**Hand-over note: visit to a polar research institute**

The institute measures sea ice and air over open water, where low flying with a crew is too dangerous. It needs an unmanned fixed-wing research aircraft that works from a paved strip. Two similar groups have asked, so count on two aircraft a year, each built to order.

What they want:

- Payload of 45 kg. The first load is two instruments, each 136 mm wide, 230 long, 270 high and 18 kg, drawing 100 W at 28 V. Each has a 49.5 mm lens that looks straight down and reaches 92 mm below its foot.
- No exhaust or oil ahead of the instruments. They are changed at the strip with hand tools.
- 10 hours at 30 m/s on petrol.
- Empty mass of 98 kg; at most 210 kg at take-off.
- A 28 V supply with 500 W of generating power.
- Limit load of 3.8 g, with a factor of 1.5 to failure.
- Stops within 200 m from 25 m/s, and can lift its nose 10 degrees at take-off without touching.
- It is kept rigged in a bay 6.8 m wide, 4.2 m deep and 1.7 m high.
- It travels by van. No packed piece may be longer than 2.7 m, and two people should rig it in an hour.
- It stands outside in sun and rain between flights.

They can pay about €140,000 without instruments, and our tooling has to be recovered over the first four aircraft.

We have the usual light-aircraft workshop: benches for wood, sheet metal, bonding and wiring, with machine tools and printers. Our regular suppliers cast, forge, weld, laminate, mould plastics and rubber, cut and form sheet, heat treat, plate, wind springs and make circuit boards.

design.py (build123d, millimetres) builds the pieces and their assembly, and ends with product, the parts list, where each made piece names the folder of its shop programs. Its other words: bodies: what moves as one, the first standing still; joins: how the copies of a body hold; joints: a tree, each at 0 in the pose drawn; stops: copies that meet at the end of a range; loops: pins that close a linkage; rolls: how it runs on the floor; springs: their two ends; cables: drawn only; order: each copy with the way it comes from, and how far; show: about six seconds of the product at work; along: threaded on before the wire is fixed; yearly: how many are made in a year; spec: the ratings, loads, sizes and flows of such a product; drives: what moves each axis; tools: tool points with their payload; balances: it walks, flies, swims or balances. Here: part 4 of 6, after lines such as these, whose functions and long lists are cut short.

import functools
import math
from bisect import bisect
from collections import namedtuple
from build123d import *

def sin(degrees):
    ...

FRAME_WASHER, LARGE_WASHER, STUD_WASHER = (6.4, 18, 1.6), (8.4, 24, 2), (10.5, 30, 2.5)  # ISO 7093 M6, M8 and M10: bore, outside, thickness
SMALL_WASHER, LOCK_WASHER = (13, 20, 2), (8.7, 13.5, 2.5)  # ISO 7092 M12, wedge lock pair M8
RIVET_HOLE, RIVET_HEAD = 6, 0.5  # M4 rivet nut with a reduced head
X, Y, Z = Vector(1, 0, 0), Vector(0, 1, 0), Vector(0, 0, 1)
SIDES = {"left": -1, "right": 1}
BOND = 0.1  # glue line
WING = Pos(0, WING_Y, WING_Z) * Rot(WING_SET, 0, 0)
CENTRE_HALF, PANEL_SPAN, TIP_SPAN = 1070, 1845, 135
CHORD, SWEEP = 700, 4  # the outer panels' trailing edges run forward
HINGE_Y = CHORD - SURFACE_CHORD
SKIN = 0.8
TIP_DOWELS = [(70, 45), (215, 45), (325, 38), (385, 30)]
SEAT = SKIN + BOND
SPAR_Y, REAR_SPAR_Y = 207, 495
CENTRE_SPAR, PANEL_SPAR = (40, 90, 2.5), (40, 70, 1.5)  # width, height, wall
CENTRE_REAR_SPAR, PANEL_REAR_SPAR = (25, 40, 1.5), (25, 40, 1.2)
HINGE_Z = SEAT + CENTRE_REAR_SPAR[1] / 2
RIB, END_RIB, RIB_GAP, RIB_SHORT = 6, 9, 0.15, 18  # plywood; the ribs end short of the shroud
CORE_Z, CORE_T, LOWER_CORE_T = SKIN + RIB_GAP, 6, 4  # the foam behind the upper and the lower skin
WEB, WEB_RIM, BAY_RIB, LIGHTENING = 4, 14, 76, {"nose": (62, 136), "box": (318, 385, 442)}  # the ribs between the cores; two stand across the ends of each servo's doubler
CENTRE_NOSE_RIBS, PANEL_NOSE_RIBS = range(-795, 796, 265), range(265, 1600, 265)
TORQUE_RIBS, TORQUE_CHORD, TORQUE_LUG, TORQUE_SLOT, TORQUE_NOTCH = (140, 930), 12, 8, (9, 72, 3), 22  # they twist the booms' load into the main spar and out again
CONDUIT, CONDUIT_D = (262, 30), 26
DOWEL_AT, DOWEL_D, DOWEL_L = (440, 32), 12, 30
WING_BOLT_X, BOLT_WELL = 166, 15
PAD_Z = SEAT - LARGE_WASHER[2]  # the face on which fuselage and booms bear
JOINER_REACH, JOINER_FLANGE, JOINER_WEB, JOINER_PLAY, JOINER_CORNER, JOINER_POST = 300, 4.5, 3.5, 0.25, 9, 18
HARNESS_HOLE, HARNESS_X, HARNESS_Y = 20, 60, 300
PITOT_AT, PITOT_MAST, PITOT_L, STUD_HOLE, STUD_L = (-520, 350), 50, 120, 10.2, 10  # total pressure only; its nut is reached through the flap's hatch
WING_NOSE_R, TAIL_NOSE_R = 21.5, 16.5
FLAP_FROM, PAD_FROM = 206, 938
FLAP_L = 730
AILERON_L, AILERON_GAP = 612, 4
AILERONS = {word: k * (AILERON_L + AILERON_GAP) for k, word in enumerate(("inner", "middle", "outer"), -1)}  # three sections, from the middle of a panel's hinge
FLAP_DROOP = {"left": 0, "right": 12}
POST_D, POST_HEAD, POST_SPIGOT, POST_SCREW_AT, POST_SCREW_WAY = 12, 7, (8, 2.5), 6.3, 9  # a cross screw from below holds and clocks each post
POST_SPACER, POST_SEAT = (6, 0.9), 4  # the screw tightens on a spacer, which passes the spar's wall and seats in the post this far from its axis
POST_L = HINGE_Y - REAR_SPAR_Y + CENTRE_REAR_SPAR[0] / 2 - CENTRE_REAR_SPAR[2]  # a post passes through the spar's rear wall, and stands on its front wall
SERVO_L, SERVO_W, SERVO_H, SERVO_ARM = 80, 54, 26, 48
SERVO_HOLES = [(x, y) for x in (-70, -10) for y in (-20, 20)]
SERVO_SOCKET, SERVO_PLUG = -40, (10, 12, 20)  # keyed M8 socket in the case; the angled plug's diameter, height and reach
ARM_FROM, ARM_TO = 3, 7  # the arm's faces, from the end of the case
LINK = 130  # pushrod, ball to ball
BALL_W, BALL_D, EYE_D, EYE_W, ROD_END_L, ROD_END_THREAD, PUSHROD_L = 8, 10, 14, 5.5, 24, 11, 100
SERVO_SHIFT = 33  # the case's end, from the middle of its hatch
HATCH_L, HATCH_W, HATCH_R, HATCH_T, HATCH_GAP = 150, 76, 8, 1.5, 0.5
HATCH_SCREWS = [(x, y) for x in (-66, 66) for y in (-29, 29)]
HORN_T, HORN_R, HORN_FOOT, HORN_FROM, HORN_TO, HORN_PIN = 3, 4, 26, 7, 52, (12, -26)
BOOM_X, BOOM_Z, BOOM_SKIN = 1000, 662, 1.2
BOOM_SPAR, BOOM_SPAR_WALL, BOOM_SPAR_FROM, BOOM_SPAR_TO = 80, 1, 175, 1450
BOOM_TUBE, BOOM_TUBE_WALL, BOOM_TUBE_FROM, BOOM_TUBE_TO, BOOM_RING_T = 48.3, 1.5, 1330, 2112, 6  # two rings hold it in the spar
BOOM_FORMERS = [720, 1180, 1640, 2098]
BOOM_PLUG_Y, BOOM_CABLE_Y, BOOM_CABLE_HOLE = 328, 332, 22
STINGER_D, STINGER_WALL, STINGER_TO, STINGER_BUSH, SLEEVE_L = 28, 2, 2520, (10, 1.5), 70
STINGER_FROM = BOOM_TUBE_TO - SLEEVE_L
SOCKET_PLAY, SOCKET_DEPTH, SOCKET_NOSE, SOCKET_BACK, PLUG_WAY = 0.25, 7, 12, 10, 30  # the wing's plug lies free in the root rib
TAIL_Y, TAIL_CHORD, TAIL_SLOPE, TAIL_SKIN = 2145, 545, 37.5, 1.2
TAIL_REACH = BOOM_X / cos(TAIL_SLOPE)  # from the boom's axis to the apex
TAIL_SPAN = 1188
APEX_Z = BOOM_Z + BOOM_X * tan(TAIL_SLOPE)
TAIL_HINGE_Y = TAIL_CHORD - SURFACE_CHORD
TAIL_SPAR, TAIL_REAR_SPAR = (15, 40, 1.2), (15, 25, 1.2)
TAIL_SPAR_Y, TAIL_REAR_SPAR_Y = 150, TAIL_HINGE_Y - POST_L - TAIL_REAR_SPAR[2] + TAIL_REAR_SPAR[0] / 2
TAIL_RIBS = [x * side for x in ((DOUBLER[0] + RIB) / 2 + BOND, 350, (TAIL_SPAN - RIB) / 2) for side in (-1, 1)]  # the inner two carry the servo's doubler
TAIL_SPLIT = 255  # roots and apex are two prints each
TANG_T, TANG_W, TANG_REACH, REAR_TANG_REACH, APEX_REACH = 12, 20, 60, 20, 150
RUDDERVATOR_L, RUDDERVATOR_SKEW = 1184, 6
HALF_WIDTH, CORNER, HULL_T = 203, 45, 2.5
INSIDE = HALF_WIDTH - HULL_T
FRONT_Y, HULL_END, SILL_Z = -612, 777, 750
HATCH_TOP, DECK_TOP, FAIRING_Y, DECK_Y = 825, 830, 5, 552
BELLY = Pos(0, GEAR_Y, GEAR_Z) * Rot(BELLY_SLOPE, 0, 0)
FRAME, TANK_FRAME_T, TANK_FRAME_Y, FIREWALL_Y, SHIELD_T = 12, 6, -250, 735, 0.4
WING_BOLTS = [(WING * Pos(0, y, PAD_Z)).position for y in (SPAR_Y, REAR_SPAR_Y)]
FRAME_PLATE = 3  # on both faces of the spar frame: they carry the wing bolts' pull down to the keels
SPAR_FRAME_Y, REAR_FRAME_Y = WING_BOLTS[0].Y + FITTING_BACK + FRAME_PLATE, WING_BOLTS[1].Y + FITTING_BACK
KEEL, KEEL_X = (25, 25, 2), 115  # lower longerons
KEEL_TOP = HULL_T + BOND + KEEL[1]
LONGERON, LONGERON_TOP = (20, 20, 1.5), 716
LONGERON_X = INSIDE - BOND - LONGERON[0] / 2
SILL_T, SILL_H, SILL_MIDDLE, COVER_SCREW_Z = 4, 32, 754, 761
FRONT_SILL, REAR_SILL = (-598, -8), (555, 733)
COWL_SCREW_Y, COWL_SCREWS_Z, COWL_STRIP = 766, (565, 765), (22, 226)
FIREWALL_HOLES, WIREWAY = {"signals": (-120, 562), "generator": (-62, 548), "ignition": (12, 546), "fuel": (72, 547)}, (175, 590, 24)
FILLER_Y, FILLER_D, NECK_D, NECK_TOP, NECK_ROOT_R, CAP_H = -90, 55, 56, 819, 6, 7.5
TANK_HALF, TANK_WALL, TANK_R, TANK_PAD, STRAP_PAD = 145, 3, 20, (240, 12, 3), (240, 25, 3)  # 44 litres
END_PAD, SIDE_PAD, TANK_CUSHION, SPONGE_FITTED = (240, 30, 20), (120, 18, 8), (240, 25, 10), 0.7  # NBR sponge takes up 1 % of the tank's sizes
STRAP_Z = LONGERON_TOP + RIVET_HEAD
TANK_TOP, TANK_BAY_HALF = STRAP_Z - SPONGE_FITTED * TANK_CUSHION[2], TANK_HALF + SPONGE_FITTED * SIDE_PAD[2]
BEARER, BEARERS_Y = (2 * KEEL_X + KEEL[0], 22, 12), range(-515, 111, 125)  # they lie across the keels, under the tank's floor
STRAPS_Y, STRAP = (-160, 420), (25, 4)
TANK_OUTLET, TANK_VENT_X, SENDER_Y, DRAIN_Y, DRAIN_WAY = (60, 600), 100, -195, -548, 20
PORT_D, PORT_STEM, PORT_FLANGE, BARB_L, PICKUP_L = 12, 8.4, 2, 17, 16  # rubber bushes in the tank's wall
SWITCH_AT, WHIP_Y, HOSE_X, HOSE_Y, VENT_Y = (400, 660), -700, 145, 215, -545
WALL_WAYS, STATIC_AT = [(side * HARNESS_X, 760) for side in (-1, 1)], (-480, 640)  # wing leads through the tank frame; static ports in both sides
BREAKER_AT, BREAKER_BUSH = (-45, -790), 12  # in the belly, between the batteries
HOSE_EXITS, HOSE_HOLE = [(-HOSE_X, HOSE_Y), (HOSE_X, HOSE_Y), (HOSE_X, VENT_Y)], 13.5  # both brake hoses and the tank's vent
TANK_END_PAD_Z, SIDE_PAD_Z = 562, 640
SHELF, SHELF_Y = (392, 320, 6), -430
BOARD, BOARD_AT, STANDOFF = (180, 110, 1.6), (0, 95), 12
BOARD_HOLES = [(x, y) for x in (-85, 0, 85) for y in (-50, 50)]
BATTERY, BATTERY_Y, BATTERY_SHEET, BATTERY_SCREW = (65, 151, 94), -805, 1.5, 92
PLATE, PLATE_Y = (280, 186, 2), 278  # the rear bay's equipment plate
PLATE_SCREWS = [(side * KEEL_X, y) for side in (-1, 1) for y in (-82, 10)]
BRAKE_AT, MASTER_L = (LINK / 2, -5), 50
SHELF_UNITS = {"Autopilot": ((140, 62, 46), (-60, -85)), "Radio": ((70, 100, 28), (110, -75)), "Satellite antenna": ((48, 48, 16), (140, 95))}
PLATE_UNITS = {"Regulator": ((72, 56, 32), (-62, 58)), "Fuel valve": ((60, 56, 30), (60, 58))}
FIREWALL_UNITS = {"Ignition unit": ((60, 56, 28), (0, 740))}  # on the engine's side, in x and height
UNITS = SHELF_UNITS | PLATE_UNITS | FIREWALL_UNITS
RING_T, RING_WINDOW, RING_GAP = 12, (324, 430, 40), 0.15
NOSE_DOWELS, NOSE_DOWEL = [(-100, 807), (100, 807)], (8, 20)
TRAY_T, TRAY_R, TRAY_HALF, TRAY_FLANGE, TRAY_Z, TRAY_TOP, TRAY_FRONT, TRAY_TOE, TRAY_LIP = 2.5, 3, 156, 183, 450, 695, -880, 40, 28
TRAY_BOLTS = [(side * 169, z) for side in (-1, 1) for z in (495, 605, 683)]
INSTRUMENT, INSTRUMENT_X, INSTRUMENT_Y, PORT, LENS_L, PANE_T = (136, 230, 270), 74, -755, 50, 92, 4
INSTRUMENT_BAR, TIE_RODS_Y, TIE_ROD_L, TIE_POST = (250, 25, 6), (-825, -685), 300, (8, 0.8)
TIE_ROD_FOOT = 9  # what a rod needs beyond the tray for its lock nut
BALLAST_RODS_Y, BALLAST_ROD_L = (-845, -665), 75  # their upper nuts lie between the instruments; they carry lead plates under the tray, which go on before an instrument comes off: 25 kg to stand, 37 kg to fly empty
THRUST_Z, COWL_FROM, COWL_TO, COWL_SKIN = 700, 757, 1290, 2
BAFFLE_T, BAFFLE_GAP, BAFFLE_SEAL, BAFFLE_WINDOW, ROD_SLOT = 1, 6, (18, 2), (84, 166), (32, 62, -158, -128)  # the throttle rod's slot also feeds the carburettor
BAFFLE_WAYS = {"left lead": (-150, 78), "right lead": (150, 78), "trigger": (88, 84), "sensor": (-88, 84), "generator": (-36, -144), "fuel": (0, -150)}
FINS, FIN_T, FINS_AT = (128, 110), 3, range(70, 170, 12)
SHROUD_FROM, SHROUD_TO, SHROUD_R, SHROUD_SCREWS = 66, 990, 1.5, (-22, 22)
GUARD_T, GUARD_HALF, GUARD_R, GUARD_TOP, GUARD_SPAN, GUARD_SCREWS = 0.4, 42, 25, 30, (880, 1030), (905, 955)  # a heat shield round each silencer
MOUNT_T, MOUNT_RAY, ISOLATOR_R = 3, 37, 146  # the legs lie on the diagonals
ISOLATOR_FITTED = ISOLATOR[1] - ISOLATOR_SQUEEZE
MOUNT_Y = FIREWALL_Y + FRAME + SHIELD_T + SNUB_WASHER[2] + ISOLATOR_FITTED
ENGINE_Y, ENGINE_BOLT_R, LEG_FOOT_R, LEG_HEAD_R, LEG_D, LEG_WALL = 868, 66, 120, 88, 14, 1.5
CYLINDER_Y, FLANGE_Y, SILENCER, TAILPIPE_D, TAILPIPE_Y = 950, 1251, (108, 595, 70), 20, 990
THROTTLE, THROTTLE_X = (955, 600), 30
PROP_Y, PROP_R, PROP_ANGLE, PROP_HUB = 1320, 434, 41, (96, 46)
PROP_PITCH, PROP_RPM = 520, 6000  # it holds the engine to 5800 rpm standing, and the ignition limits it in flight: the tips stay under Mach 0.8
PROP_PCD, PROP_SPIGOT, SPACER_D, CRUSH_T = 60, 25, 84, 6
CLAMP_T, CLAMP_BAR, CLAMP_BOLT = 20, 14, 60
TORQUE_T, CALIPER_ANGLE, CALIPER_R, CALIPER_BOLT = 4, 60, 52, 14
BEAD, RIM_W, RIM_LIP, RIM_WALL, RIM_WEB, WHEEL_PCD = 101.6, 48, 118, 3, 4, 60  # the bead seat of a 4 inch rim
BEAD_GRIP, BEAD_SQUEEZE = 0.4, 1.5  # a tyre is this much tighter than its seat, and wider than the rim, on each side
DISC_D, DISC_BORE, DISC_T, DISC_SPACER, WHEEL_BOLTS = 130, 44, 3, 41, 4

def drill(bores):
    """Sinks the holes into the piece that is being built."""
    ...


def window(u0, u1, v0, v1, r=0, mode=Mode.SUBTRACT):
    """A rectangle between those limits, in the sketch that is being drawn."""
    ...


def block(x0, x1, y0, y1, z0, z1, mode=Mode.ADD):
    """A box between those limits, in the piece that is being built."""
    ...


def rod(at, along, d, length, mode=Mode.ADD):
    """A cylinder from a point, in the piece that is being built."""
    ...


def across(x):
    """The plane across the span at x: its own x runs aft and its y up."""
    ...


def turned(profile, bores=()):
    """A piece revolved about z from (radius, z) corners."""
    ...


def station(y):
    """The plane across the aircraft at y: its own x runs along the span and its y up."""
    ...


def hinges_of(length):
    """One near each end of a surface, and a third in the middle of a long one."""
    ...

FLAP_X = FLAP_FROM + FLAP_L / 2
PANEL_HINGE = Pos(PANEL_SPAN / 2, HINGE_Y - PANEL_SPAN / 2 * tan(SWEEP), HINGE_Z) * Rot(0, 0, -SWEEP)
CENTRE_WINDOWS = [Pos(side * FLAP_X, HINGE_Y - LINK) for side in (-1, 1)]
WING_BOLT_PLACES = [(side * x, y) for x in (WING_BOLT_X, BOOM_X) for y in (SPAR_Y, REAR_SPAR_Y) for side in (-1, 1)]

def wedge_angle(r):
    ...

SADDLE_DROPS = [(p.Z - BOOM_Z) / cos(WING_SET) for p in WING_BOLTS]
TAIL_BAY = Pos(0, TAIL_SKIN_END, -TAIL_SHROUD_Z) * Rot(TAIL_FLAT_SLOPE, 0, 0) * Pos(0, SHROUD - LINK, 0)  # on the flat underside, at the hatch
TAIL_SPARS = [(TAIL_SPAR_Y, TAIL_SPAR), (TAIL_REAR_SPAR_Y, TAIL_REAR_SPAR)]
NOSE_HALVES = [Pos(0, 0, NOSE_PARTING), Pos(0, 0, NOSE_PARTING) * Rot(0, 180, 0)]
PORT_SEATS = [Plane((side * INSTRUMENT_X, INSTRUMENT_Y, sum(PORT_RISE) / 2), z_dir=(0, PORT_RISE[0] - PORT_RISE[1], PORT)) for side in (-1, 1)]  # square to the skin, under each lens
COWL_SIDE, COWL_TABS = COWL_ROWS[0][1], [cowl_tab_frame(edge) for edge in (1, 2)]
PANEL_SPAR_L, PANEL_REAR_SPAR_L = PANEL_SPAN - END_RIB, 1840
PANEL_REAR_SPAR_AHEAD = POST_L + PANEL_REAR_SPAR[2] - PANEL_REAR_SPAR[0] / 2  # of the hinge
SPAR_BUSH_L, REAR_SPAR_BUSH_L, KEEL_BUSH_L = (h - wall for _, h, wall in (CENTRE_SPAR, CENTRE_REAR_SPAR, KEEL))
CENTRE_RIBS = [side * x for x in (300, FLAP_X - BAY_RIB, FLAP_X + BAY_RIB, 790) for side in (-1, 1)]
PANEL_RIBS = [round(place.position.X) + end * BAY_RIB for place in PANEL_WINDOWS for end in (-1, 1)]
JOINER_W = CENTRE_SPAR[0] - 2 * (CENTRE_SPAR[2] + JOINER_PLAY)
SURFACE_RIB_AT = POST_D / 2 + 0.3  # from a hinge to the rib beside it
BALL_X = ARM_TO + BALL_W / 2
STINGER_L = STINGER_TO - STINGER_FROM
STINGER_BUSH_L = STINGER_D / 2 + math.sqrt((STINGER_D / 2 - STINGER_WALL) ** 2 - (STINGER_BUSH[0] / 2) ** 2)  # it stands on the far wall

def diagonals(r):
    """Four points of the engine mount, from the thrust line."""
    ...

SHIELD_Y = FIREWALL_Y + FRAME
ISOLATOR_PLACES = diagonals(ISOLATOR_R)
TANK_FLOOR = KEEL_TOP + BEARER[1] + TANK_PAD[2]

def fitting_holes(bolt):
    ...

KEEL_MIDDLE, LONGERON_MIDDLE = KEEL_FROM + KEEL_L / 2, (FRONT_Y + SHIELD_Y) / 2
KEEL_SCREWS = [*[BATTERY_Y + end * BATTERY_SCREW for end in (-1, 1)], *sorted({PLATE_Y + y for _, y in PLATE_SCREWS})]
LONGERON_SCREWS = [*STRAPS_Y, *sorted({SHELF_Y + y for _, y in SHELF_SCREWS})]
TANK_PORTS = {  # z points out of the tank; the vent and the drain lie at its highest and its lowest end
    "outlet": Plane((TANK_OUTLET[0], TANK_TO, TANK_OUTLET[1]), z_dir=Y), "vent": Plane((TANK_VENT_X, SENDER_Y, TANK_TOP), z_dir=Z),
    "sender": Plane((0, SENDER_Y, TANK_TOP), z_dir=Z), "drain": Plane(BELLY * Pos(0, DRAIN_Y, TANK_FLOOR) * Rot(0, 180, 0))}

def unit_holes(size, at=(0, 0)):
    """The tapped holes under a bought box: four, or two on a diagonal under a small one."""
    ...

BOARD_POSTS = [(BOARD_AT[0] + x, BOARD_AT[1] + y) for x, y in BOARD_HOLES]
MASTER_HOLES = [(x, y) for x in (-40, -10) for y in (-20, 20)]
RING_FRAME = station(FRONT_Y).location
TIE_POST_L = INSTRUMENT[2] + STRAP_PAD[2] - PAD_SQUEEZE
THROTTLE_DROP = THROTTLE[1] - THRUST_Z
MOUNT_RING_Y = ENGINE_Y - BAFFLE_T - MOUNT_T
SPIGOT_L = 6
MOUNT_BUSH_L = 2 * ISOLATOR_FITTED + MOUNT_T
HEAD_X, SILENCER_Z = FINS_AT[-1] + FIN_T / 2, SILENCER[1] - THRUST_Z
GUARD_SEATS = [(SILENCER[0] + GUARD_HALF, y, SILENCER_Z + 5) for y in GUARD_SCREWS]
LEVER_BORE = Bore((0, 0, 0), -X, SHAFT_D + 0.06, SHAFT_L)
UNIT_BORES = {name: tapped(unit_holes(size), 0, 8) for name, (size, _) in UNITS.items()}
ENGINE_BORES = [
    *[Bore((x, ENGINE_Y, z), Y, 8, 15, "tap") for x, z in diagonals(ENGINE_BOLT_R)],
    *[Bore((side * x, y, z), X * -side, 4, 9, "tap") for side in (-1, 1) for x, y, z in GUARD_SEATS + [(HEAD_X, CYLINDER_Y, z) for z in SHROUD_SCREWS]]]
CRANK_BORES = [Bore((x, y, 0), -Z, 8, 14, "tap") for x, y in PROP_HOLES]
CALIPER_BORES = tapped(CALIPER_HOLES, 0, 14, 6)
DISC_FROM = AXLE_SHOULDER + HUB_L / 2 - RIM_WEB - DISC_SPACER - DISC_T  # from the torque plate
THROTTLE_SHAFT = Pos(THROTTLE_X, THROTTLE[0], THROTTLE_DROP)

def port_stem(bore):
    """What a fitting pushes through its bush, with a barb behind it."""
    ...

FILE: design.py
def make_outlet_barb():
    """Its inner spigot takes the pickup hose, which is fitted outside and fed in through the bush."""
    tip = port_stem(4)[0][1]
    return turned([(2, tip - PICKUP_L), (2.75, tip - PICKUP_L), (2.75, tip), *port_stem(4)[1:], (10, 0), (10, 3), (3.5, 3), (3.5, BARB_L), (2, BARB_L)])


def make_drain_valve():
    """It reaches through a grommet in the belly, and is opened from outside."""
    r, end = DRAIN_WAY / 2 - 2.1, TANK_FLOOR + 6
    return turned([*port_stem(0), (r, 0), (r, end), (3, end), (3, end + 6), (0, end + 6)])


def make_fuel_sender():
    return turned([(0, -255), (PORT_STEM / 2 - 0.7, -255), *port_stem(0)[1:], (18, 0), (18, 9), (0, 9)])


def unit_box(size, bores):
    with BuildPart() as box:
        with BuildSketch():
            RectangleRounded(*size[:2], 3)
        extrude(amount=size[2])
        drill(bores)
    return box.part


def make_unit(name):
    return unit_box(UNITS[name][0], UNIT_BORES[name])


def make_instrument():
    with BuildPart() as instrument:
        add(unit_box(INSTRUMENT, []))
        rod((0, 0, 0), -Z, PORT - 0.5, LENS_L)  # its lens looks down
    return instrument.part


BATTERY_POSTS = [(side * 22, BATTERY[1] / 2 - 14) for side in (-1, 1)]


def make_battery():
    with BuildPart() as battery:
        with BuildSketch(across(0)) as side:
            window(-BATTERY[1] / 2, BATTERY[1] / 2, 0, BATTERY[2], mode=Mode.ADD)
            fillet(side.vertices(), 3)
        extrude(amount=BATTERY[0] / 2, both=True)
        for x, y in BATTERY_POSTS:
            block(x - 3, x + 3, y - 5, y + 5, BATTERY[2], BATTERY[2] + 6)
    return battery.part


def make_engine():
    """An opposed twin with its carburettor, silencers and generator; y is the crankshaft."""
    x, z, d = SILENCER[0], SILENCER[1] - THRUST_Z, SILENCER[2]
    with BuildPart() as engine:
        with BuildSketch(across(0)):
            Polygon((ENGINE_Y, 0), (ENGINE_Y, 78), (ENGINE_Y + 16, 78), (ENGINE_Y + 16, 55), (1030, 55), (1030, 40), (1045, 40), (1045, 52), (1095, 52), (1095, 36), (FLANGE_Y - 16, 27), (FLANGE_Y - 16, 15.05), (FLANGE_Y - 56, 15.05), (FLANGE_Y - 56, 0), align=None)
        revolve(axis=Axis.Y)
        for side in (-1, 1):
            rod((0, CYLINDER_Y, 0), X * side, 66, 166)
            with Locations(*[(side * fin, CYLINDER_Y, 0) for fin in FINS_AT]):
                Box(FIN_T, *FINS)
            rod((0, CYLINDER_Y, 0), X * side, 18, 186)  # plug cap
            rod((side * x, CYLINDER_Y - 65, z), Y, d, 140)
            rod((side * x, CYLINDER_Y, z), Z, 28, -z - 20)
            for seat, y, height in GUARD_SEATS:
                rod((side * x, y, height), X * side, 12, seat - x)
            rod((side * x, TAILPIPE_Y, z), X * side, TAILPIPE_D, COWL_SIDE + 15 - x)
            rod((side * (x + d), TAILPIPE_Y, z), X * side, TAILPIPE_D - 3, 50, Mode.SUBTRACT)
        block(-THROTTLE_X, THROTTLE_X, THROTTLE[0] - 26, THROTTLE[0] + 26, THROTTLE_DROP - 20, -45)
        rod((0, THROTTLE[0], THROTTLE_DROP + 8), Y, 50, 76)  # air filter
        drill([*ENGINE_BORES, LEVER_BORE._replace(at=THROTTLE_SHAFT.position)])
    return engine.part


def make_crankshaft():
    r = SPACER_D / 2
    return turned([(0, -56), (15, -56), (15, -14), (r, -14), (r, 0), (PROP_SPIGOT / 2, 0), (PROP_SPIGOT / 2, SPIGOT_L), (0, SPIGOT_L)], CRANK_BORES)


def make_caliper():
    """It stands on the torque plate, and reaches round the rim of the disc; x points away from the axle."""
    with BuildPart() as caliper:
        with BuildSketch():
            window(CALIPER_R - 8, DISC_D / 2 + 12, -CALIPER_BOLT - 8, CALIPER_BOLT + 8, 7, Mode.ADD)
        extrude(amount=DISC_FROM + DISC_T + 8)
        rod((0, 0, DISC_FROM - 0.3), Z, DISC_D + 3, DISC_T + 0.6, Mode.SUBTRACT)
        block(CALIPER_R + 12, DISC_D, -30, 30, 0, 22, Mode.SUBTRACT)
        drill(CALIPER_BORES)
    return caliper.part


def make_tyre(d, width):
    """A ribbed aircraft tyre on a 4 inch rim."""
    R, w, lip, seat, bead = d / 2, width / 2, RIM_LIP / 2 + 0.5, BEAD / 2 - BEAD_GRIP, RIM_W / 2 + BEAD_SQUEEZE
    waist, shoulder = (R - 0.9 * w, w), (R - 0.3 * w, 0.72 * w)
    with BuildPart() as tyre:
        with BuildSketch(Plane.XZ):
            with BuildLine():
                Polyline((seat, 0), (seat, bead), (lip, bead))
                TangentArc(waist, (lip, bead), tangent=(-1, 0))
                ThreePointArc(waist, shoulder, (R, 0))
                Line((R, 0), (seat, 0))
            make_face()
            for rib_at in (0.16 * w, 0.5 * w):
                window(R - 2.5 - rib_at ** 2 / (1.8 * w), R, rib_at - 1, rib_at + 1)
            mirror(about=Plane.XZ)
        revolve(axis=Axis.Z)
    return tyre.part


# ======================================================================== Where each copy stands, what holds it, and in which order it goes in

PLACES, BODIES, JOINS, JOINTS, STOPS, LOOPS, DRIVES, ORDER = {}, {"airframe": []}, [], [], [], [], [], []
FLIP = Rot(0, 180, 0)
TO_X, TO_Y = Rot(0, 90, 0), Rot(-90, 0, 0)  # they turn z to x, and to y


def xyz(vector):
    return [round(v, 4) for v in Vector(vector)]


def way_of(frame, vector=Z):
    return (frame * Pos(vector)).position - frame.position


def facing(at, way):
    return Location(Plane(at, z_dir=way))


def copy_of(piece, place, body=None):
    PLACES.setdefault(piece, []).append(place)
    name = f"{piece}-{len(PLACES[piece])}"
    if body:
        BODIES.setdefault(body, []).append(name)
    return name


def step(steps, names, way, travel):
    steps.append({"put": names, "from": xyz(way), "travel": travel} if steps else {"put": names})


def put(steps, piece, places, way=None, travel=40, body=None):
    """Adds the copies, which come from that way, or else each along its own z."""
    names, by_way = [], {}
    for place in places:
        names.append(copy_of(piece, place, body))
        by_way.setdefault(tuple(xyz(way_of(place) if way is None else way)), []).append(names[-1])
    for direction, together in by_way.items():
        step(steps, together, direction, travel)
    return names


def put_group(steps, name, inner, way=Z, travel=100):
    steps.append({"group": name, "steps": inner})
    steps.append({"put": ["@" + name], "from": xyz(way), "travel": travel} if any("put" in s for s in steps) else {"put": ["@" + name]})


def join(kind, these, those):
    JOINS.extend([a, b, kind] for a in these for b in those)


def join_each(kind, these, those):
    JOINS.extend([a, b, kind] for a, b in zip(these, those))


def hinge(name, frame, axis=X, on="airframe", **more):
    JOINTS.append({"name": name, "type": "hinge", "on": on, "moves": name, "at": xyz(frame.position), "axis": xyz(way_of(frame, axis)), **more})


def bolt(steps, piece, places, washer=None, body=None, travel=None):
    """Screws whose heads bear at those places, each on a washer if one is named."""
    travel = travel or int(piece.split("x")[-1]) + 8
    if washer:
        put(steps, washer, places, travel=12, body=body)
        places = [place * Pos(0, 0, WASHERS[washer][2]) for place in places]
    return put(steps, piece, places, travel=travel, body=body)


WASHERS = {"Frame washer": FRAME_WASHER, "Lock washer": LOCK_WASHER, "Large washer": LARGE_WASHER, "Stud washer": STUD_WASHER}


# ---- Servos and pushrods

SERVO_LEADS = {}  # where each servo's cable leaves its plug


def arm_angle(shaft, ball, upward):
    """How far an arm is turned from y, so that its pushrod reaches that ball."""
    p = (shaft.inverse() * Pos(ball)).position
    reach, bearing = math.hypot(p.Y, p.Z), math.degrees(math.atan2(p.Z, p.Y))
    spread = math.degrees(math.acos((SERVO_ARM ** 2 + reach ** 2 - LINK ** 2) / (2 * SERVO_ARM * reach)))
    return max((bearing + spread, bearing - spread), key=lambda a: upward * sin(a))


def servo(steps, name, frame, ball, upward, panel):
    """A servo, screwed to a panel of that thickness. Gives the frame of its arm."""
    arm = frame * Rot(arm_angle(frame, ball, upward), 0, 0)
    unit = [copy_of("Servo case", frame), copy_of("Servo output", arm, f"{name} servo")]
    step(steps, unit, way_of(frame), 70)
    bolt(steps, "Button screw M4x10" if panel > 3 else "Button screw M4x8", [frame * Pos(x, y, -SERVO_H / 2 - panel) * FLIP for x, y in SERVO_HOLES])
    plug = frame * Pos(SERVO_SOCKET, 0, SERVO_H / 2)
    put(steps, "Servo plug", [plug], travel=12)  # its lead has slack for the servo to come out
    SERVO_LEADS[name] = plug * Pos(0, -SERVO_PLUG[2], SERVO_PLUG[1] / 2)
    hinge(f"{name} servo", frame)
    return arm, unit


def pushrod(steps, name, arm, ball, nut_at=ARM_TO - ARM_FROM):
    """The rod from a servo's arm to a ball on the lever of the joint of that name; nut_at is that lever's thickness."""
    tip = arm * Pos(BALL_X, SERVO_ARM, 0)
    p = (tip.inverse() * Pos(ball)).position
    link = tip * Rot(math.degrees(math.atan2(p.Z, p.Y)), 0, 0)
    ends, inner, body = [link, link * Pos(0, LINK, 0) * Rot(180, 0, 0)], [], f"{name} pushrod"
    put(inner, "Pushrod", [link * Pos(0, (LINK + PUSHROD_L) / 2, 0) * TO_Y], body=body)
    for end, owner in zip(ends, (f"{name} servo", name)):
        put(inner, "Jam nut", [end * Pos(0, ROD_END_L, 0) * TO_Y], way_of(end, -Y), 20, body)
        step(inner, [copy_of("Rod end", end, body), copy_of("Rod end ball", end, owner)], way_of(end, -Y), 20)
    put_group(steps, body, inner, way_of(link, X), 16)
    for end, owner, lever in zip(ends, (f"{name} servo", name), (ARM_TO - ARM_FROM, nut_at)):
        bolt(steps, "Screw M4x20", [end * Pos(BALL_W / 2, 0, 0) * TO_X], body=owner)
        if lever:
            put(steps, "Lock nut M4", [end * Pos(-BALL_W / 2 - lever, 0, 0) * TO_X * FLIP], travel=12, body=owner)
    hinge(body, link, on=f"{name} servo")  # both ends are ball joints; the rod stays in one plane
    LOOPS.append({"between": [body, name], "at": xyz(ball), "axis": xyz(way_of(link, X))})


def drive(name, unit, speed=150):
    DRIVES.append({"joint": name, "by": unit, "rated": 5, "peak": 10, "speed": speed})


# ---- Control surfaces

def surface(steps, name, kind, line, length, r, lean, flipped, limits):
    """A flap, aileron or ruddervator, turned up by lean; line is its hinge, with y aft. Posts, rod and lock nuts are fitted on the bench,
    and the posts then plug into the rear spar. Gives the ball on its horn."""
    frame, inner, ends, on_tail = line * Rot(lean, 0, 0), [], hinges_of(length), r == TAIL_NOSE_R
    shell = put(inner, kind, [frame * FLIP if flipped else frame], body=name)
    join("glue", put(inner, f"{kind} strip", [frame], way_of(line, X), length, name), shell)
    for x in (SURFACE_RIB_AT, SERVO_SHIFT, ends[0] - SURFACE_RIB_AT - RIB, ends[-1] + SURFACE_RIB_AT):
        way = way_of(line, X * math.copysign(1, x))
        join("glue", put(inner, "Tail surface rib" if on_tail else "Wing surface rib", [frame * across(x).location], way, length / 2 - abs(x) + 20, name), shell)
    horn = frame * Rot(wedge_angle(r), 0, 0) * Pos(SERVO_SHIFT + ARM_TO, 0, -r - BOND)
    join("glue", put(inner, "Horn", [horn], way_of(horn, -Z), 20, name), shell)
    seats = [line * Pos(x, -POST_L, 0) for x in ends]
    put(inner, "Hinge post", [seat * TO_Y for seat in seats], way_of(line, -Y))
    put(inner, f"{kind} rod", [frame * TO_X], way_of(line, -X), length + 20, name)
    put(inner, "Lock nut M4", [frame * Rot(0, 90 * side, 0) * Pos(0, 0, ends[-1] + SURFACE_RIB_AT + RIB) for side in (-1, 1)], travel=25, body=name)
    put_group(steps, name, inner, way_of(line, Y), POST_L + 20)
    below, screw = (TAIL_REAR_SPAR[1] / 2, "Button screw M4x16") if on_tail else (HINGE_Z - SEAT, "Button screw M4x25")
    put(steps, "Tail post spacer" if on_tail else "Wing post spacer", [seat * Pos(0, POST_SCREW_AT, -POST_SEAT) * FLIP for seat in seats], travel=25)
    bolt(steps, screw, [seat * Pos(0, POST_SCREW_AT, -below) * FLIP for seat in seats])
    hinge(name, line, -X, range=limits)  # trailing edge down is positive
    return (horn * Pos(BALL_W / 2, *HORN_PIN)).position


def doubler(steps, bay, skin):
    """bay is the middle of a hatch, on the inside of the skin."""
    names = put(steps, "Hatch doubler", [bay * Pos(0, 0, BOND)])
    join("glue", names, skin)
    return names


def servo_hatch(steps, name, bay, ball, speed=150):
    hatch, inner = bay * Pos(0, 0, BOND - HATCH_T), []
    frame = hatch * Pos(SERVO_SHIFT, 0, HATCH_T + SERVO_H / 2)
    put(inner, "Servo hatch", [hatch])
    arm, unit = servo(inner, name, frame, ball, -1, HATCH_T)
    put_group(steps, f"{name} hatch", inner, way_of(bay, -Z), 45)
    bolt(steps, "Button screw M4x8", [hatch * Pos(x, y) * FLIP for x, y in HATCH_SCREWS])
    pushrod(steps, name, arm, ball, HORN_T)
    drive(name, unit, speed)


# ---- Wing

WING_LEAN = -wedge_angle(WING_NOSE_R)  # at neutral the underside runs on flat


def centre_wing():
    steps, inner = [], []
    skin = put(steps, "Centre lower skin", [WING])
    flaps = {word: WING * Pos(side * FLAP_X, HINGE_Y, HINGE_Z) for word, side in SIDES.items()}
    bays = {word: WING * place * Pos(0, 0, SKIN) for word, place in zip(SIDES, CENTRE_WINDOWS)}
    sheets = [put(steps, piece, [WING * Pos(0, 0, SEAT)])[0] for piece in ("Centre nose core", "Centre lower core")]
    join("glue", sheets, skin)
    main = put(inner, "Centre spar", [WING * Pos(0, SPAR_Y, SEAT + CENTRE_SPAR[1] / 2)])
    ribs = [put(inner, "Torque rib", [WING * across(side * x - RIB / 2).location], X * side, CENTRE_HALF - x + 20)[0] for x in TORQUE_RIBS for side in (-1, 1)]
    spars = put(inner, "Centre rear spar", [WING * Pos(0, REAR_SPAR_Y, SEAT + CENTRE_REAR_SPAR[1] / 2)], X, 2 * CENTRE_HALF) + main
    join("glue", ribs, spars)
    for spar, bush, y, xs in zip(spars, ("Rear spar bush", "Spar bush"), (REAR_SPAR_Y, SPAR_Y), ([WING_BOLT_X, BOOM_X], [WING_BOLT_X])):
        join("glue", put(inner, bush, [WING * Pos(side * x, y, SEAT) for x in xs for side in (-1, 1)], way_of(WING, -Z), 100), [spar])
        join("glue", put(inner, "Large washer", [WING * Pos(x, y, PAD_Z) for x, at in WING_BOLT_PLACES if at == y], way_of(WING, -Z)), [spar])
    put_group(steps, "centre spars", inner, way_of(WING), 60)
    join("glue", spars, skin)
    doublers = [name for bay in bays.values() for name in doubler(steps, bay, skin)]
    ends = put(steps, "Centre end rib", [WING * across(x).location for x in (-CENTRE_HALF, CENTRE_HALF - END_RIB)], way_of(WING), 110)
    join("glue", ends, skin + spars)
    join_each("glue", put(steps, "Wing socket", [WING * facing((side * (CENTRE_HALF - END_RIB), *CONDUIT), X * -side) for side in (-1, 1)], travel=20), ends)
    join("glue", put(steps, "Boom connector", [WING * Pos(side * BOOM_X, BOOM_PLUG_Y, SKIN) for side in (-1, 1)]), skin)
    join("glue", put(steps, "Wing grommet", [WING * Pos(side * HARNESS_X, HARNESS_Y, SKIN) for side in (-1, 1)]), skin)
    put(steps, "Pitot probe", [WING * Pos(*PITOT_AT)], way_of(WING, -Z))
    bolt(steps, "Thin nut M10", [WING * Pos(*PITOT_AT, SKIN)], "Stud washer", travel=20)
    webs = []
    for piece, xs, beside in (("Centre nose rib", CENTRE_NOSE_RIBS, spars[1:] + sheets[:1]), ("Centre rib", CENTRE_RIBS, spars + sheets[1:])):
        names = put(steps, piece, [WING * across(x - WEB / 2).location for x in xs], way_of(WING), 110)
        join("glue", names, beside)
        webs += names
    join_each("glue", webs[-6:-2], doublers * 2)
    foam = put(steps, "Centre core", [WING], travel=130)
    join("glue", foam, skin + spars + ends + webs)
    top = put(steps, "Centre upper skin", [WING], travel=130)
    join("glue", top, skin + foam + ends)
    for piece in ("Front fairing", "Rear fairing"):
        join("glue", put(steps, piece, [Pos()], travel=100), top)
    join("glue", put(steps, "Boom pad", [WING * Pos(x, 0, 0) for x in (-CENTRE_HALF, PAD_FROM)], way_of(WING, Y), 60), skin + spars[:1])
    for word, side in SIDES.items():
        droop = FLAP_DROOP[word]
        ball = surface(steps, f"{word} flap", "Flap", flaps[word], FLAP_L, WING_NOSE_R, WING_LEAN - droop, False, [-droop, 30 - droop])
        servo_hatch(steps, f"{word} flap", bays[word], ball, 15)
    return steps


def outer_panel(word):
    side, steps, hand = SIDES[word], [], word.capitalize()
    root, up = WING * Pos(side * CENTRE_HALF, 0, 0), way_of(WING)
    line = root * Pos(side * PANEL_SPAN / 2, *tuple(PANEL_HINGE.position)[1:]) * Rot(0, 0, -side * SWEEP)
    bays = {section: line * Pos(side * x, -LINK, SKIN - HINGE_Z) for section, x in AILERONS.items()}
    skin = put(steps, f"{hand} lower skin", [root])
    spars = put(steps, "Panel spar", [root * Pos(side * PANEL_SPAR_L / 2, SPAR_Y, SEAT + PANEL_SPAR[1] / 2)])
    spars += put(steps, "Panel rear spar", [line * Pos(0, -PANEL_REAR_SPAR_AHEAD, 0) * (FLIP if side < 0 else Pos())], up, 60)
    join("glue", spars, skin)
    doublers = [name for bay in bays.values() for name in doubler(steps, bay, skin)]
    ribs = [put(steps, piece, [root * across(x if side > 0 else -x - END_RIB).location], up, 100)[0] for piece, x in (("Root rib", 0), ("Tip rib", PANEL_SPAR_L))]
    join("glue", ribs, skin + spars[:1])
    join("glue", ribs[:1], spars[1:])
    join("glue", put(steps, "Wing dowel", [root * facing((side * DOWEL_L / 2, *DOWEL_AT), X * -side)]), ribs[:1])
    webs = []
    for piece, kind, xs, beside in (("Panel nose core", "Panel nose rib", PANEL_NOSE_RIBS, spars[:1]), ("Panel lower core", "Panel rib", PANEL_RIBS, spars)):
        sheet = put(steps, piece, [root * Pos(0, 0, SEAT + LOWER_CORE_T / 2) * (FLIP if side < 0 else Pos()) * Pos(0, 0, -LOWER_CORE_T / 2)], up, 100)
        names = [put(steps, f"{kind} {number}", [root * across(side * x - WEB / 2).location], up, 100)[0] for number, x in enumerate(xs, 1)]
        join("glue", sheet, skin)
        join("glue", names, beside + sheet)
        webs += names
    join_each("glue", webs[-6:], [name for name in doublers for _ in range(2)])
    foam = put(steps, f"{hand} core", [root], travel=130)
    join("glue", foam, skin + spars + webs)
    join("glue", put(steps, f"{hand} upper skin", [root], travel=130), skin + foam + ribs)
    joiner = root * Pos(0, SPAR_Y, 0) * Rot(0, 0, 90 - 90 * side) * station(JOINER_W / 2).location
    join("glue", put(steps, "Wing joiner", [joiner], X * -side, JOINER_REACH + 10), spars[:1])  # it cures with the panel rigged on its dowel, so that both line up
    for section, x in AILERONS.items():
        name = f"{word} {section} aileron"
        ball = surface(steps, name, "Aileron", line * Pos(side * x, 0, 0), AILERON_L, WING_NOSE_R, WING_LEAN, side < 0, [-20, 15])
        servo_hatch(steps, name, bays[section], ball)
    tip = root * Pos(side * PANEL_SPAN, 0, 0)
    join("glue", put(steps, "Tip dowel", [tip * facing((-side * END_RIB, y, z), X * side) for y, z in TIP_DOWELS]), ribs[-1:])
    for end in ("front", "rear"):
        join("glue", put(steps, f"{hand} tip {end}", [tip], X * side), ribs[-1:])
    return steps


def wing_bolts(steps, x):
    for piece, y, section in (("Screw M8x110", SPAR_Y, CENTRE_SPAR), ("Screw M8x60", REAR_SPAR_Y, CENTRE_REAR_SPAR)):
        bolt(steps, piece, [WING * Pos(x, y, SEAT + section[1])], travel=135)


# ---- Booms and tail

def along_boom(side, y):
    """On a boom's axis: z runs aft, and y is up."""
    return Location(Plane((side * BOOM_X, y, BOOM_Z), x_dir=-X, z_dir=Y))


def boom(side):
    steps, frame = [], Pos(side * BOOM_X, 0, BOOM_Z)
    spar, inner = put(steps, "Boom spar", [along_boom(side, BOOM_SPAR_FROM)]), []
    for piece, y, drop in (("Rear saddle", REAR_SPAR_Y, SADDLE_DROPS[1]), ("Front saddle", SPAR_Y, SADDLE_DROPS[0])):
        join("glue", put(steps, piece, [WING * Pos(side * BOOM_X, y, PAD_Z - drop) * station(0).location], -Y, y - BOOM_SPAR_FROM + 30), spar)
    spine = put(inner, "Boom tube", [along_boom(side, BOOM_TUBE_FROM)])
    join("glue", put(inner, "Boom ring", [along_boom(side, y) for y in (BOOM_TUBE_FROM, BOOM_SPAR_TO - BOOM_RING_T)], -Y, 140), spine + spar)
    put_group(steps, f"boom tube {len(PLACES['Boom tube'])}", inner, Y, 140)
    formers = []
    for number, y in enumerate(BOOM_FORMERS, 1):
        formers += put(steps, f"Boom former {number}", [along_boom(side, y)], Y, BOOM_TUBE_TO - y + 10)
        join("glue", formers[-1:], spar if y < BOOM_SPAR_TO else spine)
    join("glue", put(steps, "Boom sleeve", [along_boom(side, STINGER_FROM)], Y, SLEEVE_L + 10), spine)
    shells = put(steps, "Boom lower shell", [frame * FLIP], travel=70) + put(steps, "Boom upper shell", [frame], travel=100)
    join("glue", shells, formers)
    join("glue", shells[:1], shells[1:])
    return steps


TAIL_PANELS = {word: Pos(side * BOOM_X / 2, TAIL_Y, (BOOM_Z + APEX_Z) / 2) * Rot(0, side * TAIL_SLOPE, 0) for word, side in SIDES.items()}


def tail_panel(word):
    side, frame, steps = SIDES[word], TAIL_PANELS[word], []
    line, bay, down = frame * Pos(0, TAIL_HINGE_Y, 0), frame * TAIL_BAY * Pos(0, 0, TAIL_SKIN), way_of(frame, X * side)
    spars = put(steps, "Tail spar", [frame * Pos(0, TAIL_SPAR_Y, 0)])
    ribs = [put(steps, "Tail rib", [frame * across(x - RIB / 2).location], way_of(frame, X * math.copysign(1, x)), TAIL_SPAN / 2 - abs(x) + 20)[0] for x in TAIL_RIBS]
    spars += put(steps, "Tail rear spar", [frame * Pos(0, TAIL_REAR_SPAR_Y, 0)], down, TAIL_SPAN + 10)
    join("glue", ribs, spars)
    inner = []
    skins = put(inner, "Tail lower skin", [frame])
    join("glue", doubler(inner, bay, skins), ribs[:2])
    put_group(steps, f"{word} tail skin", inner, way_of(frame, -Z), 70)
    skins += put(steps, "Tail upper skin", [frame], travel=70)
    join("glue", skins, ribs)
    join("glue", skins[:1], skins[1:])
    ball = surface(steps, f"{word} ruddervator", "Ruddervator", line, RUDDERVATOR_L, TAIL_NOSE_R, 0, side > 0, [-25, 25])
    servo_hatch(steps, f"{word} ruddervator", bay, ball)
    foot = frame * Pos(side * TAIL_REACH / 2, 0, 0) * (FLIP if side < 0 else Pos())
    for piece, spar, (y, _) in zip(("Front tang", "Rear tang"), spars, TAIL_SPARS):
        join("glue", put(steps, piece, [foot * station(y + TANG_T / 2).location], down, TANG_REACH + 10), [spar])
    return steps, spars, [ribs[-2], ribs[-1]][::side]


def tail():
    steps, apex = [], Pos(0, TAIL_Y, APEX_Z)
    panels = {word: tail_panel(word) for word in SIDES}
    put_group(steps, "left tail panel", panels["left"][0])
    joiners = [put(steps, piece, [apex * station(y + TANG_T / 2).location], way_of(TAIL_PANELS["left"], X), APEX_REACH + 10)[0] for piece, (y, _) in zip(("Front apex joiner", "Rear apex joiner"), TAIL_SPARS)]
    put_group(steps, "right tail panel", panels["right"][0], way_of(TAIL_PANELS["right"], X), APEX_REACH + 10)
    caps = put(steps, "Apex front", [apex], -Y, TAIL_SPLIT + 10) + put(steps, "Apex rear", [apex], Y, TAIL_CHORD)
    for word, side in SIDES.items():
        (_, spars, (top_rib, foot_rib)), hand, down = panels[word], word.capitalize(), way_of(TAIL_PANELS[word], X * side)
        join_each("glue", joiners, spars)
        join("glue", caps, [top_rib])
        for end in ("front", "rear"):
            join("glue", put(steps, f"{hand} root {end}", [Pos(side * BOOM_X, TAIL_Y, BOOM_Z) * Rot(0, side * TAIL_SLOPE, 0)], down), [foot_rib])
        stinger = put(steps, f"{hand} stinger", [along_boom(side, STINGER_FROM)], -Y, STINGER_L)
        seats = [facing(Vector(side * BOOM_X, TAIL_Y + y, BOOM_Z) + down * STINGER_D / 2, down) for y, _ in TAIL_SPARS]
        put(steps, "Stinger bush", [seat * Pos(0, 0, -STINGER_BUSH_L) for seat in seats], travel=50)
        bolt(steps, "Screw M6x40", seats, travel=65)
        inner = []
        cap = put(inner, "Stinger cap", [along_boom(side, STINGER_FROM)])
        join("glue", put(inner, "Boom connector", [along_boom(side, STINGER_FROM + RIB)]), cap)
        put_group(steps, f"{word} tail socket", inner, -Y, 30)
        join("glue", cap, stinger)
        put(steps, "Boom plug", [along_boom(side, STINGER_FROM + RIB - SOCKET_NOSE)], -Y, 15)  # on the boom's lead, whose slack lies in the tube
    return steps


# ---- Fuselage

SWITCH_FRAME, BREAKER_FRAME = facing((-HALF_WIDTH, *SWITCH_AT), -X), BELLY * Pos(*BREAKER_AT) * FLIP
STATIC_FRAMES = [facing((side * HALF_WIDTH, *STATIC_AT), X * -side) for side in (-1, 1)]


def frame_at(y, thickness):
    return [station(y + thickness).location]


def lengthwise(frame):
    """A bar's x runs aft."""
    return frame * Rot(0, 0, 90)


def lining(side, y, z):
    """A strip on the inside of the hull: its z points to the right, and its x aft."""
    return Location(Plane((BOND - INSIDE if side < 0 else INSIDE - BOND - SILL_T, y, z), x_dir=Y, z_dir=X))


def fuselage(steps):
    up = way_of(BELLY)
    keels = []
    frames = put(steps, "Spar frame", frame_at(SPAR_FRAME_Y, FRAME))
    plates = [put(steps, "Frame plate", frame_at(y, FRAME_PLATE), way)[0] for y, way in ((SPAR_FRAME_Y - FRAME_PLATE, -Y), (SPAR_FRAME_Y + FRAME, Y))]
    join("glue", plates, frames)
    for side in (-1, 1):
        inner = []
        keels += put(inner, "Keel", [lengthwise(BELLY * Pos(side * KEEL_X, KEEL_MIDDLE, KEEL_TOP - KEEL[1] / 2))])
        join("glue", put(inner, "Keel bush", [BELLY * Pos(side * KEEL_X, end * CLAMP_BOLT, KEEL_TOP - KEEL_BUSH_L) for end in (-1, 1)]), keels[-1:])
        put_group(steps, f"keel {len(keels)}", inner, -Z, 50)
    for piece, y, thickness in (("Front frame", FRONT_Y, FRAME), ("Tank frame", TANK_FRAME_Y, TANK_FRAME_T), ("Rear frame", REAR_FRAME_Y, FRAME), ("Firewall", FIREWALL_Y, FRAME)):
        frames += put(steps, piece, frame_at(y, thickness), Z, 50)
    longerons = [put(steps, "Longeron", [lengthwise(Pos(side * LONGERON_X, LONGERON_MIDDLE, LONGERON_TOP - LONGERON[1] / 2))], X * side)[0] for side in (-1, 1)]
    join("glue", keels + longerons, frames + plates)
    sills = [put(steps, "Front sill", [lining(side, sum(FRONT_SILL) / 2, SILL_MIDDLE)], X * side)[0] for side in (-1, 1)]
    join("glue", sills, frames[2:3])
    join("glue", put(steps, "Wall seal", frame_at(TANK_FRAME_Y, 0)), frames[2:3])
    for side, keel, longeron in zip((-1, 1), keels, longerons):
        join("crimp", put(steps, "Rivet nut", [BELLY * Pos(side * KEEL_X, y, KEEL_TOP) for y in KEEL_SCREWS], travel=15), [keel])
        join("crimp", put(steps, "Rivet nut", [Pos(side * LONGERON_X, y, LONGERON_TOP) for y in LONGERON_SCREWS], travel=15), [longeron])
    shield = put(steps, "Fire shield", frame_at(SHIELD_Y, SHIELD_T), Y)
    join("glue", shield, frames[-1:])
    join("glue", put(steps, "Firewall grommet", [facing((x, SHIELD_Y + SHIELD_T, z), Y) for x, z in FIREWALL_HOLES.values()]), frames[-1:])
    for point, back, screw in zip(WING_BOLTS, (SPAR_FRAME_Y + FRAME + FRAME_PLATE, REAR_FRAME_Y + FRAME), ("Screw M6x30", "Screw M6x25")):
        put(steps, "Wing fitting", [Pos(side * WING_BOLT_X, point.Y, point.Z) * across(0).location for side in (-1, 1)], -Y)
        bolt(steps, screw, [facing((x, back, z), Y) for x, z in fitting_holes(point)], "Frame washer")
    hull = put(steps, "Hull", [Pos()], -Z, 460)
    join("glue", hull, frames + keels + longerons + sills)
    for piece, y, z in (("Rear sill", sum(REAR_SILL) / 2, SILL_MIDDLE), ("Cowl strip", COWL_SCREW_Y, sum(COWL_SCREWS_Z) / 2)):
        strips = [put(steps, piece, [lining(side, y, z)], X * -side)[0] for side in (-1, 1)]
        join("glue", strips, hull)
    join("glue", put(steps, "Cowl hoop", [Pos()], travel=40), strips)
    for frame in STATIC_FRAMES:
        put(steps, "Static port", [frame], way_of(frame, -Z))
        put(steps, "Stud washer", [frame * Pos(0, 0, HULL_T)])
        put(steps, "Thin nut M10", [frame * Pos(0, 0, HULL_T + STUD_WASHER[2])])
    join("glue", put(steps, "Drain grommet", [BELLY * Pos(0, DRAIN_Y, HULL_T)]), hull)
    put(steps, "Whip aerial", [BELLY * Pos(0, WHIP_Y, 0)], -up)
    bolt(steps, "Thin nut M10", [BELLY * Pos(0, WHIP_Y, HULL_T)], "Stud washer", travel=20)
    join("glue", put(steps, "Hose grommet", [BELLY * Pos(x, y, HULL_T) for x, y in HOSE_EXITS]), hull)
    put(steps, "Safety switch", [SWITCH_FRAME], X)
    put(steps, "Switch nut", [SWITCH_FRAME], travel=20)
    put(steps, "Master breaker", [BREAKER_FRAME], up)
    put(steps, "Breaker nut", [BREAKER_FRAME], travel=30)
    return frames, keels

def fuel_tank(steps, frames, keels):
    bearers = put(steps, "Tank bearer", [BELLY * Pos(0, y, KEEL_TOP + BEARER[1] / 2) * station(BEARER[2] / 2).location for y in BEARERS_Y], way_of(BELLY))
    join("glue", bearers, keels)
    join_each("glue", put(steps, "Tank pad", [BELLY * Pos(0, y, TANK_FLOOR - TANK_PAD[2]) for y in BEARERS_Y]), bearers)
    for y, way, frame in ((TANK_FRAME_Y + TANK_FRAME_T, Y, frames[2]), (REAR_FRAME_Y, -Y, frames[3])):
        join("glue", put(steps, "End pad", [Location(Plane((0, y, TANK_END_PAD_Z), x_dir=X, z_dir=way))]), [frame])
    join("glue", put(steps, "Side pad", [Location(Plane((side * TANK_BAY_HALF, SPAR_FRAME_Y + FRAME / 2, SIDE_PAD_Z), x_dir=Z, z_dir=X * -side)) for side in (-1, 1)]), frames[:1])
    inner = []
    tank = put(inner, "Fuel tank", [Pos()])
    bushes = {name: put(inner, "Tank bush", [port.location], travel=12) for name, port in TANK_PORTS.items()}

    def fit(when, name, piece, travel=30):
        join("press", bushes[name], tank + put(when, piece, [TANK_PORTS[name].location * Pos(0, 0, PORT_FLANGE)], travel=travel))

    fit(inner, "vent", "Tank barb")
    fit(inner, "sender", "Fuel sender", 270)
    put_group(steps, "tank", inner, Z, 420)
    fit(steps, "drain", "Drain valve", 80)
    fit(steps, "outlet", "Outlet barb", 80)
    cap = [copy_of(piece, Pos(0, FILLER_Y, NECK_TOP)) for piece in ("Filler seal", "Filler cap")]
    step(steps, cap, Z, 40)
    join("press", cap[:1], tank)  # the cap's lever swells the seal in the neck, and lets it go again
    pads = put(steps, "Tank cushion", [Pos(0, y, STRAP_Z - TANK_CUSHION[2]) for y in STRAPS_Y])
    join_each("glue", put(steps, "Tank strap", [Pos(0, y, STRAP_Z) for y in STRAPS_Y]), pads)
    bolt(steps, "Button screw M4x16", [Pos(side * LONGERON_X, y, STRAP_Z + STRAP[1]) for y in STRAPS_Y for side in (-1, 1)])


SHELF_FRAME, PLATE_FRAME = Pos(0, SHELF_Y, STRAP_Z), BELLY * Pos(0, PLATE_Y, KEEL_TOP + RIVET_HEAD)
BOARD_FRAME = SHELF_FRAME * Pos(*BOARD_AT, SHELF[2] + STANDOFF)
BATTERY_FRAMES = [BELLY * Pos(side * KEEL_X, BATTERY_Y, KEEL_TOP + RIVET_HEAD + BATTERY_SHEET) for side in (-1, 1)]
UNIT_FRAMES = {name: frame * Pos(*at, t) for units, frame, t in ((SHELF_UNITS, SHELF_FRAME, SHELF[2]), (PLATE_UNITS, PLATE_FRAME, PLATE[2])) for name, (_, at) in units.items()}
UNIT_FRAMES |= {name: Location(Plane((x, SHIELD_Y + SHIELD_T, z), x_dir=Z, z_dir=Y)) * Rot(0, 0, 90) for name, (_, (x, z)) in FIREWALL_UNITS.items()}
BRAKE_SERVO, BRAKE_MASTER = (PLATE_FRAME * Pos(side * BRAKE_AT[0], BRAKE_AT[1], PLATE[2] + SERVO_H / 2) * Rot(0, 0, 90) for side in (1, -1))


def boxes(steps, units, thickness, piece):
    for name, (size, _) in units.items():
        put(steps, name, [UNIT_FRAMES[name]])
        bolt(steps, piece, [UNIT_FRAMES[name] * Pos(x, y, -thickness) * FLIP for x, y in unit_holes(size)])


def equipment(steps):
    put(steps, "Battery tray", [frame * Pos(0, 0, -BATTERY_SHEET) for frame in BATTERY_FRAMES])
    put(steps, "Battery", BATTERY_FRAMES)
    put(steps, "Battery strap", BATTERY_FRAMES, travel=105)
    bolt(steps, "Button screw M4x16", [frame * Pos(0, end * BATTERY_SCREW, BATTERY_SHEET) for frame in BATTERY_FRAMES for end in (-1, 1)])
    inner, lever = [], BRAKE_MASTER * Rot(80, 0, 0)
    ball = (lever * Pos(BALL_X, SERVO_ARM, 0)).position
    put(inner, "Equipment plate", [PLATE_FRAME])
    step(inner, [copy_of("Master cylinder", BRAKE_MASTER), copy_of("Master cylinder lever", lever, "brake")], way_of(BELLY), 40)
    bolt(inner, "Button screw M4x8", [BRAKE_MASTER * Pos(x, y, -SERVO_H / 2 - PLATE[2]) * FLIP for x, y in MASTER_HOLES])
    arm, unit = servo(inner, "brake", BRAKE_SERVO, ball, 1, PLATE[2])
    hinge("brake", BRAKE_MASTER, range=[0, 20])
    pushrod(inner, "brake", arm, ball)
    drive("brake", unit)
    boxes(inner, PLATE_UNITS, PLATE[2], "Button screw M4x8")
    put_group(steps, "equipment plate", inner, Z, 360)
    bolt(steps, "Button screw M4x16", [PLATE_FRAME * Pos(x, y, PLATE[2]) for x, y in PLATE_SCREWS])


def avionics():
    steps = []
    put(steps, "Avionics shelf", [SHELF_FRAME])
    boxes(steps, SHELF_UNITS, SHELF[2], "Button screw M4x12")
    put(steps, "Standoff", [SHELF_FRAME * Pos(x, y, SHELF[2]) for x, y in BOARD_POSTS])
    bolt(steps, "Button screw M3x10", [SHELF_FRAME * Pos(x, y) * FLIP for x, y in BOARD_POSTS])
    put(steps, "Power board", [BOARD_FRAME])
    bolt(steps, "Button screw M3x6", [BOARD_FRAME * Pos(x, y, BOARD[2]) for x, y in BOARD_HOLES])
    return steps


INSTRUMENT_FRAMES = [Pos(side * INSTRUMENT_X, INSTRUMENT_Y, TRAY_Z + TRAY_T) for side in (-1, 1)]


def nose_bay():
    steps = []
    ring = put(steps, "Nose ring", [RING_FRAME])
    join("press", put(steps, "Nose dowel", [facing((x, FRONT_Y - NOSE_DOWEL[1] / 2, z), Y) for x, z in NOSE_DOWELS]), ring)
    put(steps, "Instrument tray", [Pos()], -Y)
    bolt(steps, "Screw M6x12", [facing((x, FRONT_Y - RING_T - TRAY_T, z), -Y) for x, z in TRAY_BOLTS])
    put(steps, "Ballast rod", [Pos(0, y, TRAY_Z + TRAY_T + TIE_ROD_FOOT) for y in BALLAST_RODS_Y], travel=BALLAST_ROD_L)
    put(steps, "Lock nut M6", [place for y in BALLAST_RODS_Y for place in (Pos(0, y, TRAY_Z) * FLIP, Pos(0, y, TRAY_Z + TRAY_T))], travel=BALLAST_ROD_L)
    put(steps, "Instrument", INSTRUMENT_FRAMES, travel=LENS_L + 20)
    top = TRAY_Z + TRAY_T + TIE_POST_L
    put(steps, "Tie post", [Pos(0, y, TRAY_Z + TRAY_T) for y in TIE_RODS_Y], travel=TIE_ROD_L)
    pads = put(steps, "Strap pad", [Pos(0, y, top - STRAP_PAD[2]) for y in TIE_RODS_Y])
    join_each("glue", put(steps, "Instrument bar", [Pos(0, y, top) for y in TIE_RODS_Y]), pads)
    put(steps, "Tie rod", [Pos(0, y, TRAY_Z - TIE_ROD_FOOT + TIE_ROD_L) for y in TIE_RODS_Y], travel=TIE_ROD_L)
    put(steps, "Lock nut M6", [place for y in TIE_RODS_Y for place in (Pos(0, y, TRAY_Z) * FLIP, Pos(0, y, top + INSTRUMENT_BAR[2]))], travel=TIE_ROD_FOOT + 8)
    return steps


def nose_shell():
    steps = []
    lower = put(steps, "Nose lower", [NOSE_HALVES[1]])
    join("glue", put(steps, "Port pane", [NOSE_HALVES[1] * seat.location * Pos(0, 0, 0.5 - PANE_T) for seat in PORT_SEATS], travel=15), lower)
    join("glue", put(steps, "Nose upper", [NOSE_HALVES[0]], Z), lower)
    return steps


def top_hatch():
    steps = []
    hatch = put(steps, "Top hatch", [Pos()])
    join("glue", put(steps, "Filler boot", [Pos(0, FILLER_Y, HATCH_TOP - HULL_T)], -Z), hatch)
    return steps


# ---- Engine

ENGINE = Pos(0, 0, THRUST_Z)
CRANK = Pos(0, FLANGE_Y, THRUST_Z) * Rot(0, -90 - PROP_ANGLE, 0) * TO_Y
THROTTLE_SERVO = ENGINE * THROTTLE_SHAFT * Pos(0, -LINK, 0)
THROTTLE_TRAVEL = 75


def power_unit():
    steps, mount, base_y, ring_y = [], [], MOUNT_Y + MOUNT_T, MOUNT_RING_Y
    base, legs = put(mount, "Mount base", [ENGINE * station(base_y).location]), []
    for (x0, z0), (x1, z1) in zip(diagonals(LEG_FOOT_R), diagonals(LEG_HEAD_R)):
        foot, head = Vector(x0, base_y, z0), Vector(x1, ring_y, z1)
        along = (head - foot).normalized()
        legs += put(mount, "Mount leg", [ENGINE * Location(Plane((foot + head) / 2, x_dir=Y - along * along.Y, z_dir=along))], Y)
    join("weld", legs, base)  # TIG
    join("weld", legs, put(mount, "Mount ring", [ENGINE * station(ring_y + MOUNT_T).location], Y))
    join("weld", put(mount, "Servo shelf", [THROTTLE_SERVO * Pos(0, 0, -SERVO_H / 2 - MOUNT_T)], -Z), base)
    put_group(steps, "engine mount", mount)
    lever = ENGINE * THROTTLE_SHAFT * Rot(-90 - THROTTLE_TRAVEL / 2, 0, 0)
    ball = (lever * Pos(BALL_X, SERVO_ARM, 0)).position
    arm, unit = servo(steps, "throttle", THROTTLE_SERVO, ball, -1, MOUNT_T)
    inner, front = [], ENGINE_Y - BAFFLE_T
    baffle = put(inner, "Baffle", [ENGINE * station(ENGINE_Y).location])
    join("glue", put(inner, "Baffle seal", [ENGINE * station(front).location]), baffle)
    join("glue", put(inner, "Baffle grommet", [ENGINE * facing((x, front, z), -Y) for x, z in BAFFLE_WAYS.values()]), baffle)
    put_group(steps, "baffle", inner, Y, 40)
    inner, engine = [], [copy_of("Engine", ENGINE), copy_of("Crankshaft", CRANK, "propeller")]
    step(inner, [*engine, copy_of("Throttle lever", lever, "throttle")], Y, 40)
    for word, side in SIDES.items():
        put(inner, f"{word.capitalize()} shroud", [ENGINE], -Y, SHROUD_TO - ENGINE_Y + 10)
        bolt(inner, "Button screw M4x8", [ENGINE * facing((side * (HEAD_X + BAFFLE_T), CYLINDER_Y, z), X * side) for z in SHROUD_SCREWS])
    put_group(steps, "engine", inner, Y, 40)
    bolt(steps, "Screw M8x20", [ENGINE * facing((x, ring_y, z), -Y) for x, z in diagonals(ENGINE_BOLT_R)], "Lock washer")
    hinge("throttle", ENGINE * THROTTLE_SHAFT, range=[0, THROTTLE_TRAVEL])
    pushrod(steps, "throttle", arm, ball)
    drive("throttle", unit)
    for word, side in SIDES.items():
        put(steps, f"{word.capitalize()} heat shield", [ENGINE], -Z, 90)
        bolt(steps, "Button screw M4x8", [ENGINE * facing((side * (x + GUARD_T), y, z), X * side) for x, y, z in GUARD_SEATS])
    hinge("propeller", CRANK, -Z)  # anticlockwise from in front
    DRIVES.append({"joint": "propeller", "by": engine, "rated": 25, "peak": 27, "speed": PROP_RPM * 6})
    faces = [ENGINE * facing((x, y, z), way) for y, way in ((MOUNT_Y, -Y), (base_y, Y)) for x, z in ISOLATOR_PLACES]
    put(steps, "Isolator", faces, travel=20)
    put(steps, "Mount bush", [face * Pos(0, 0, ISOLATOR_FITTED - MOUNT_BUSH_L) for face in faces[:4]])
    put(steps, "Snub washer", [face * Pos(0, 0, ISOLATOR_FITTED) for face in faces], travel=10)
    return steps
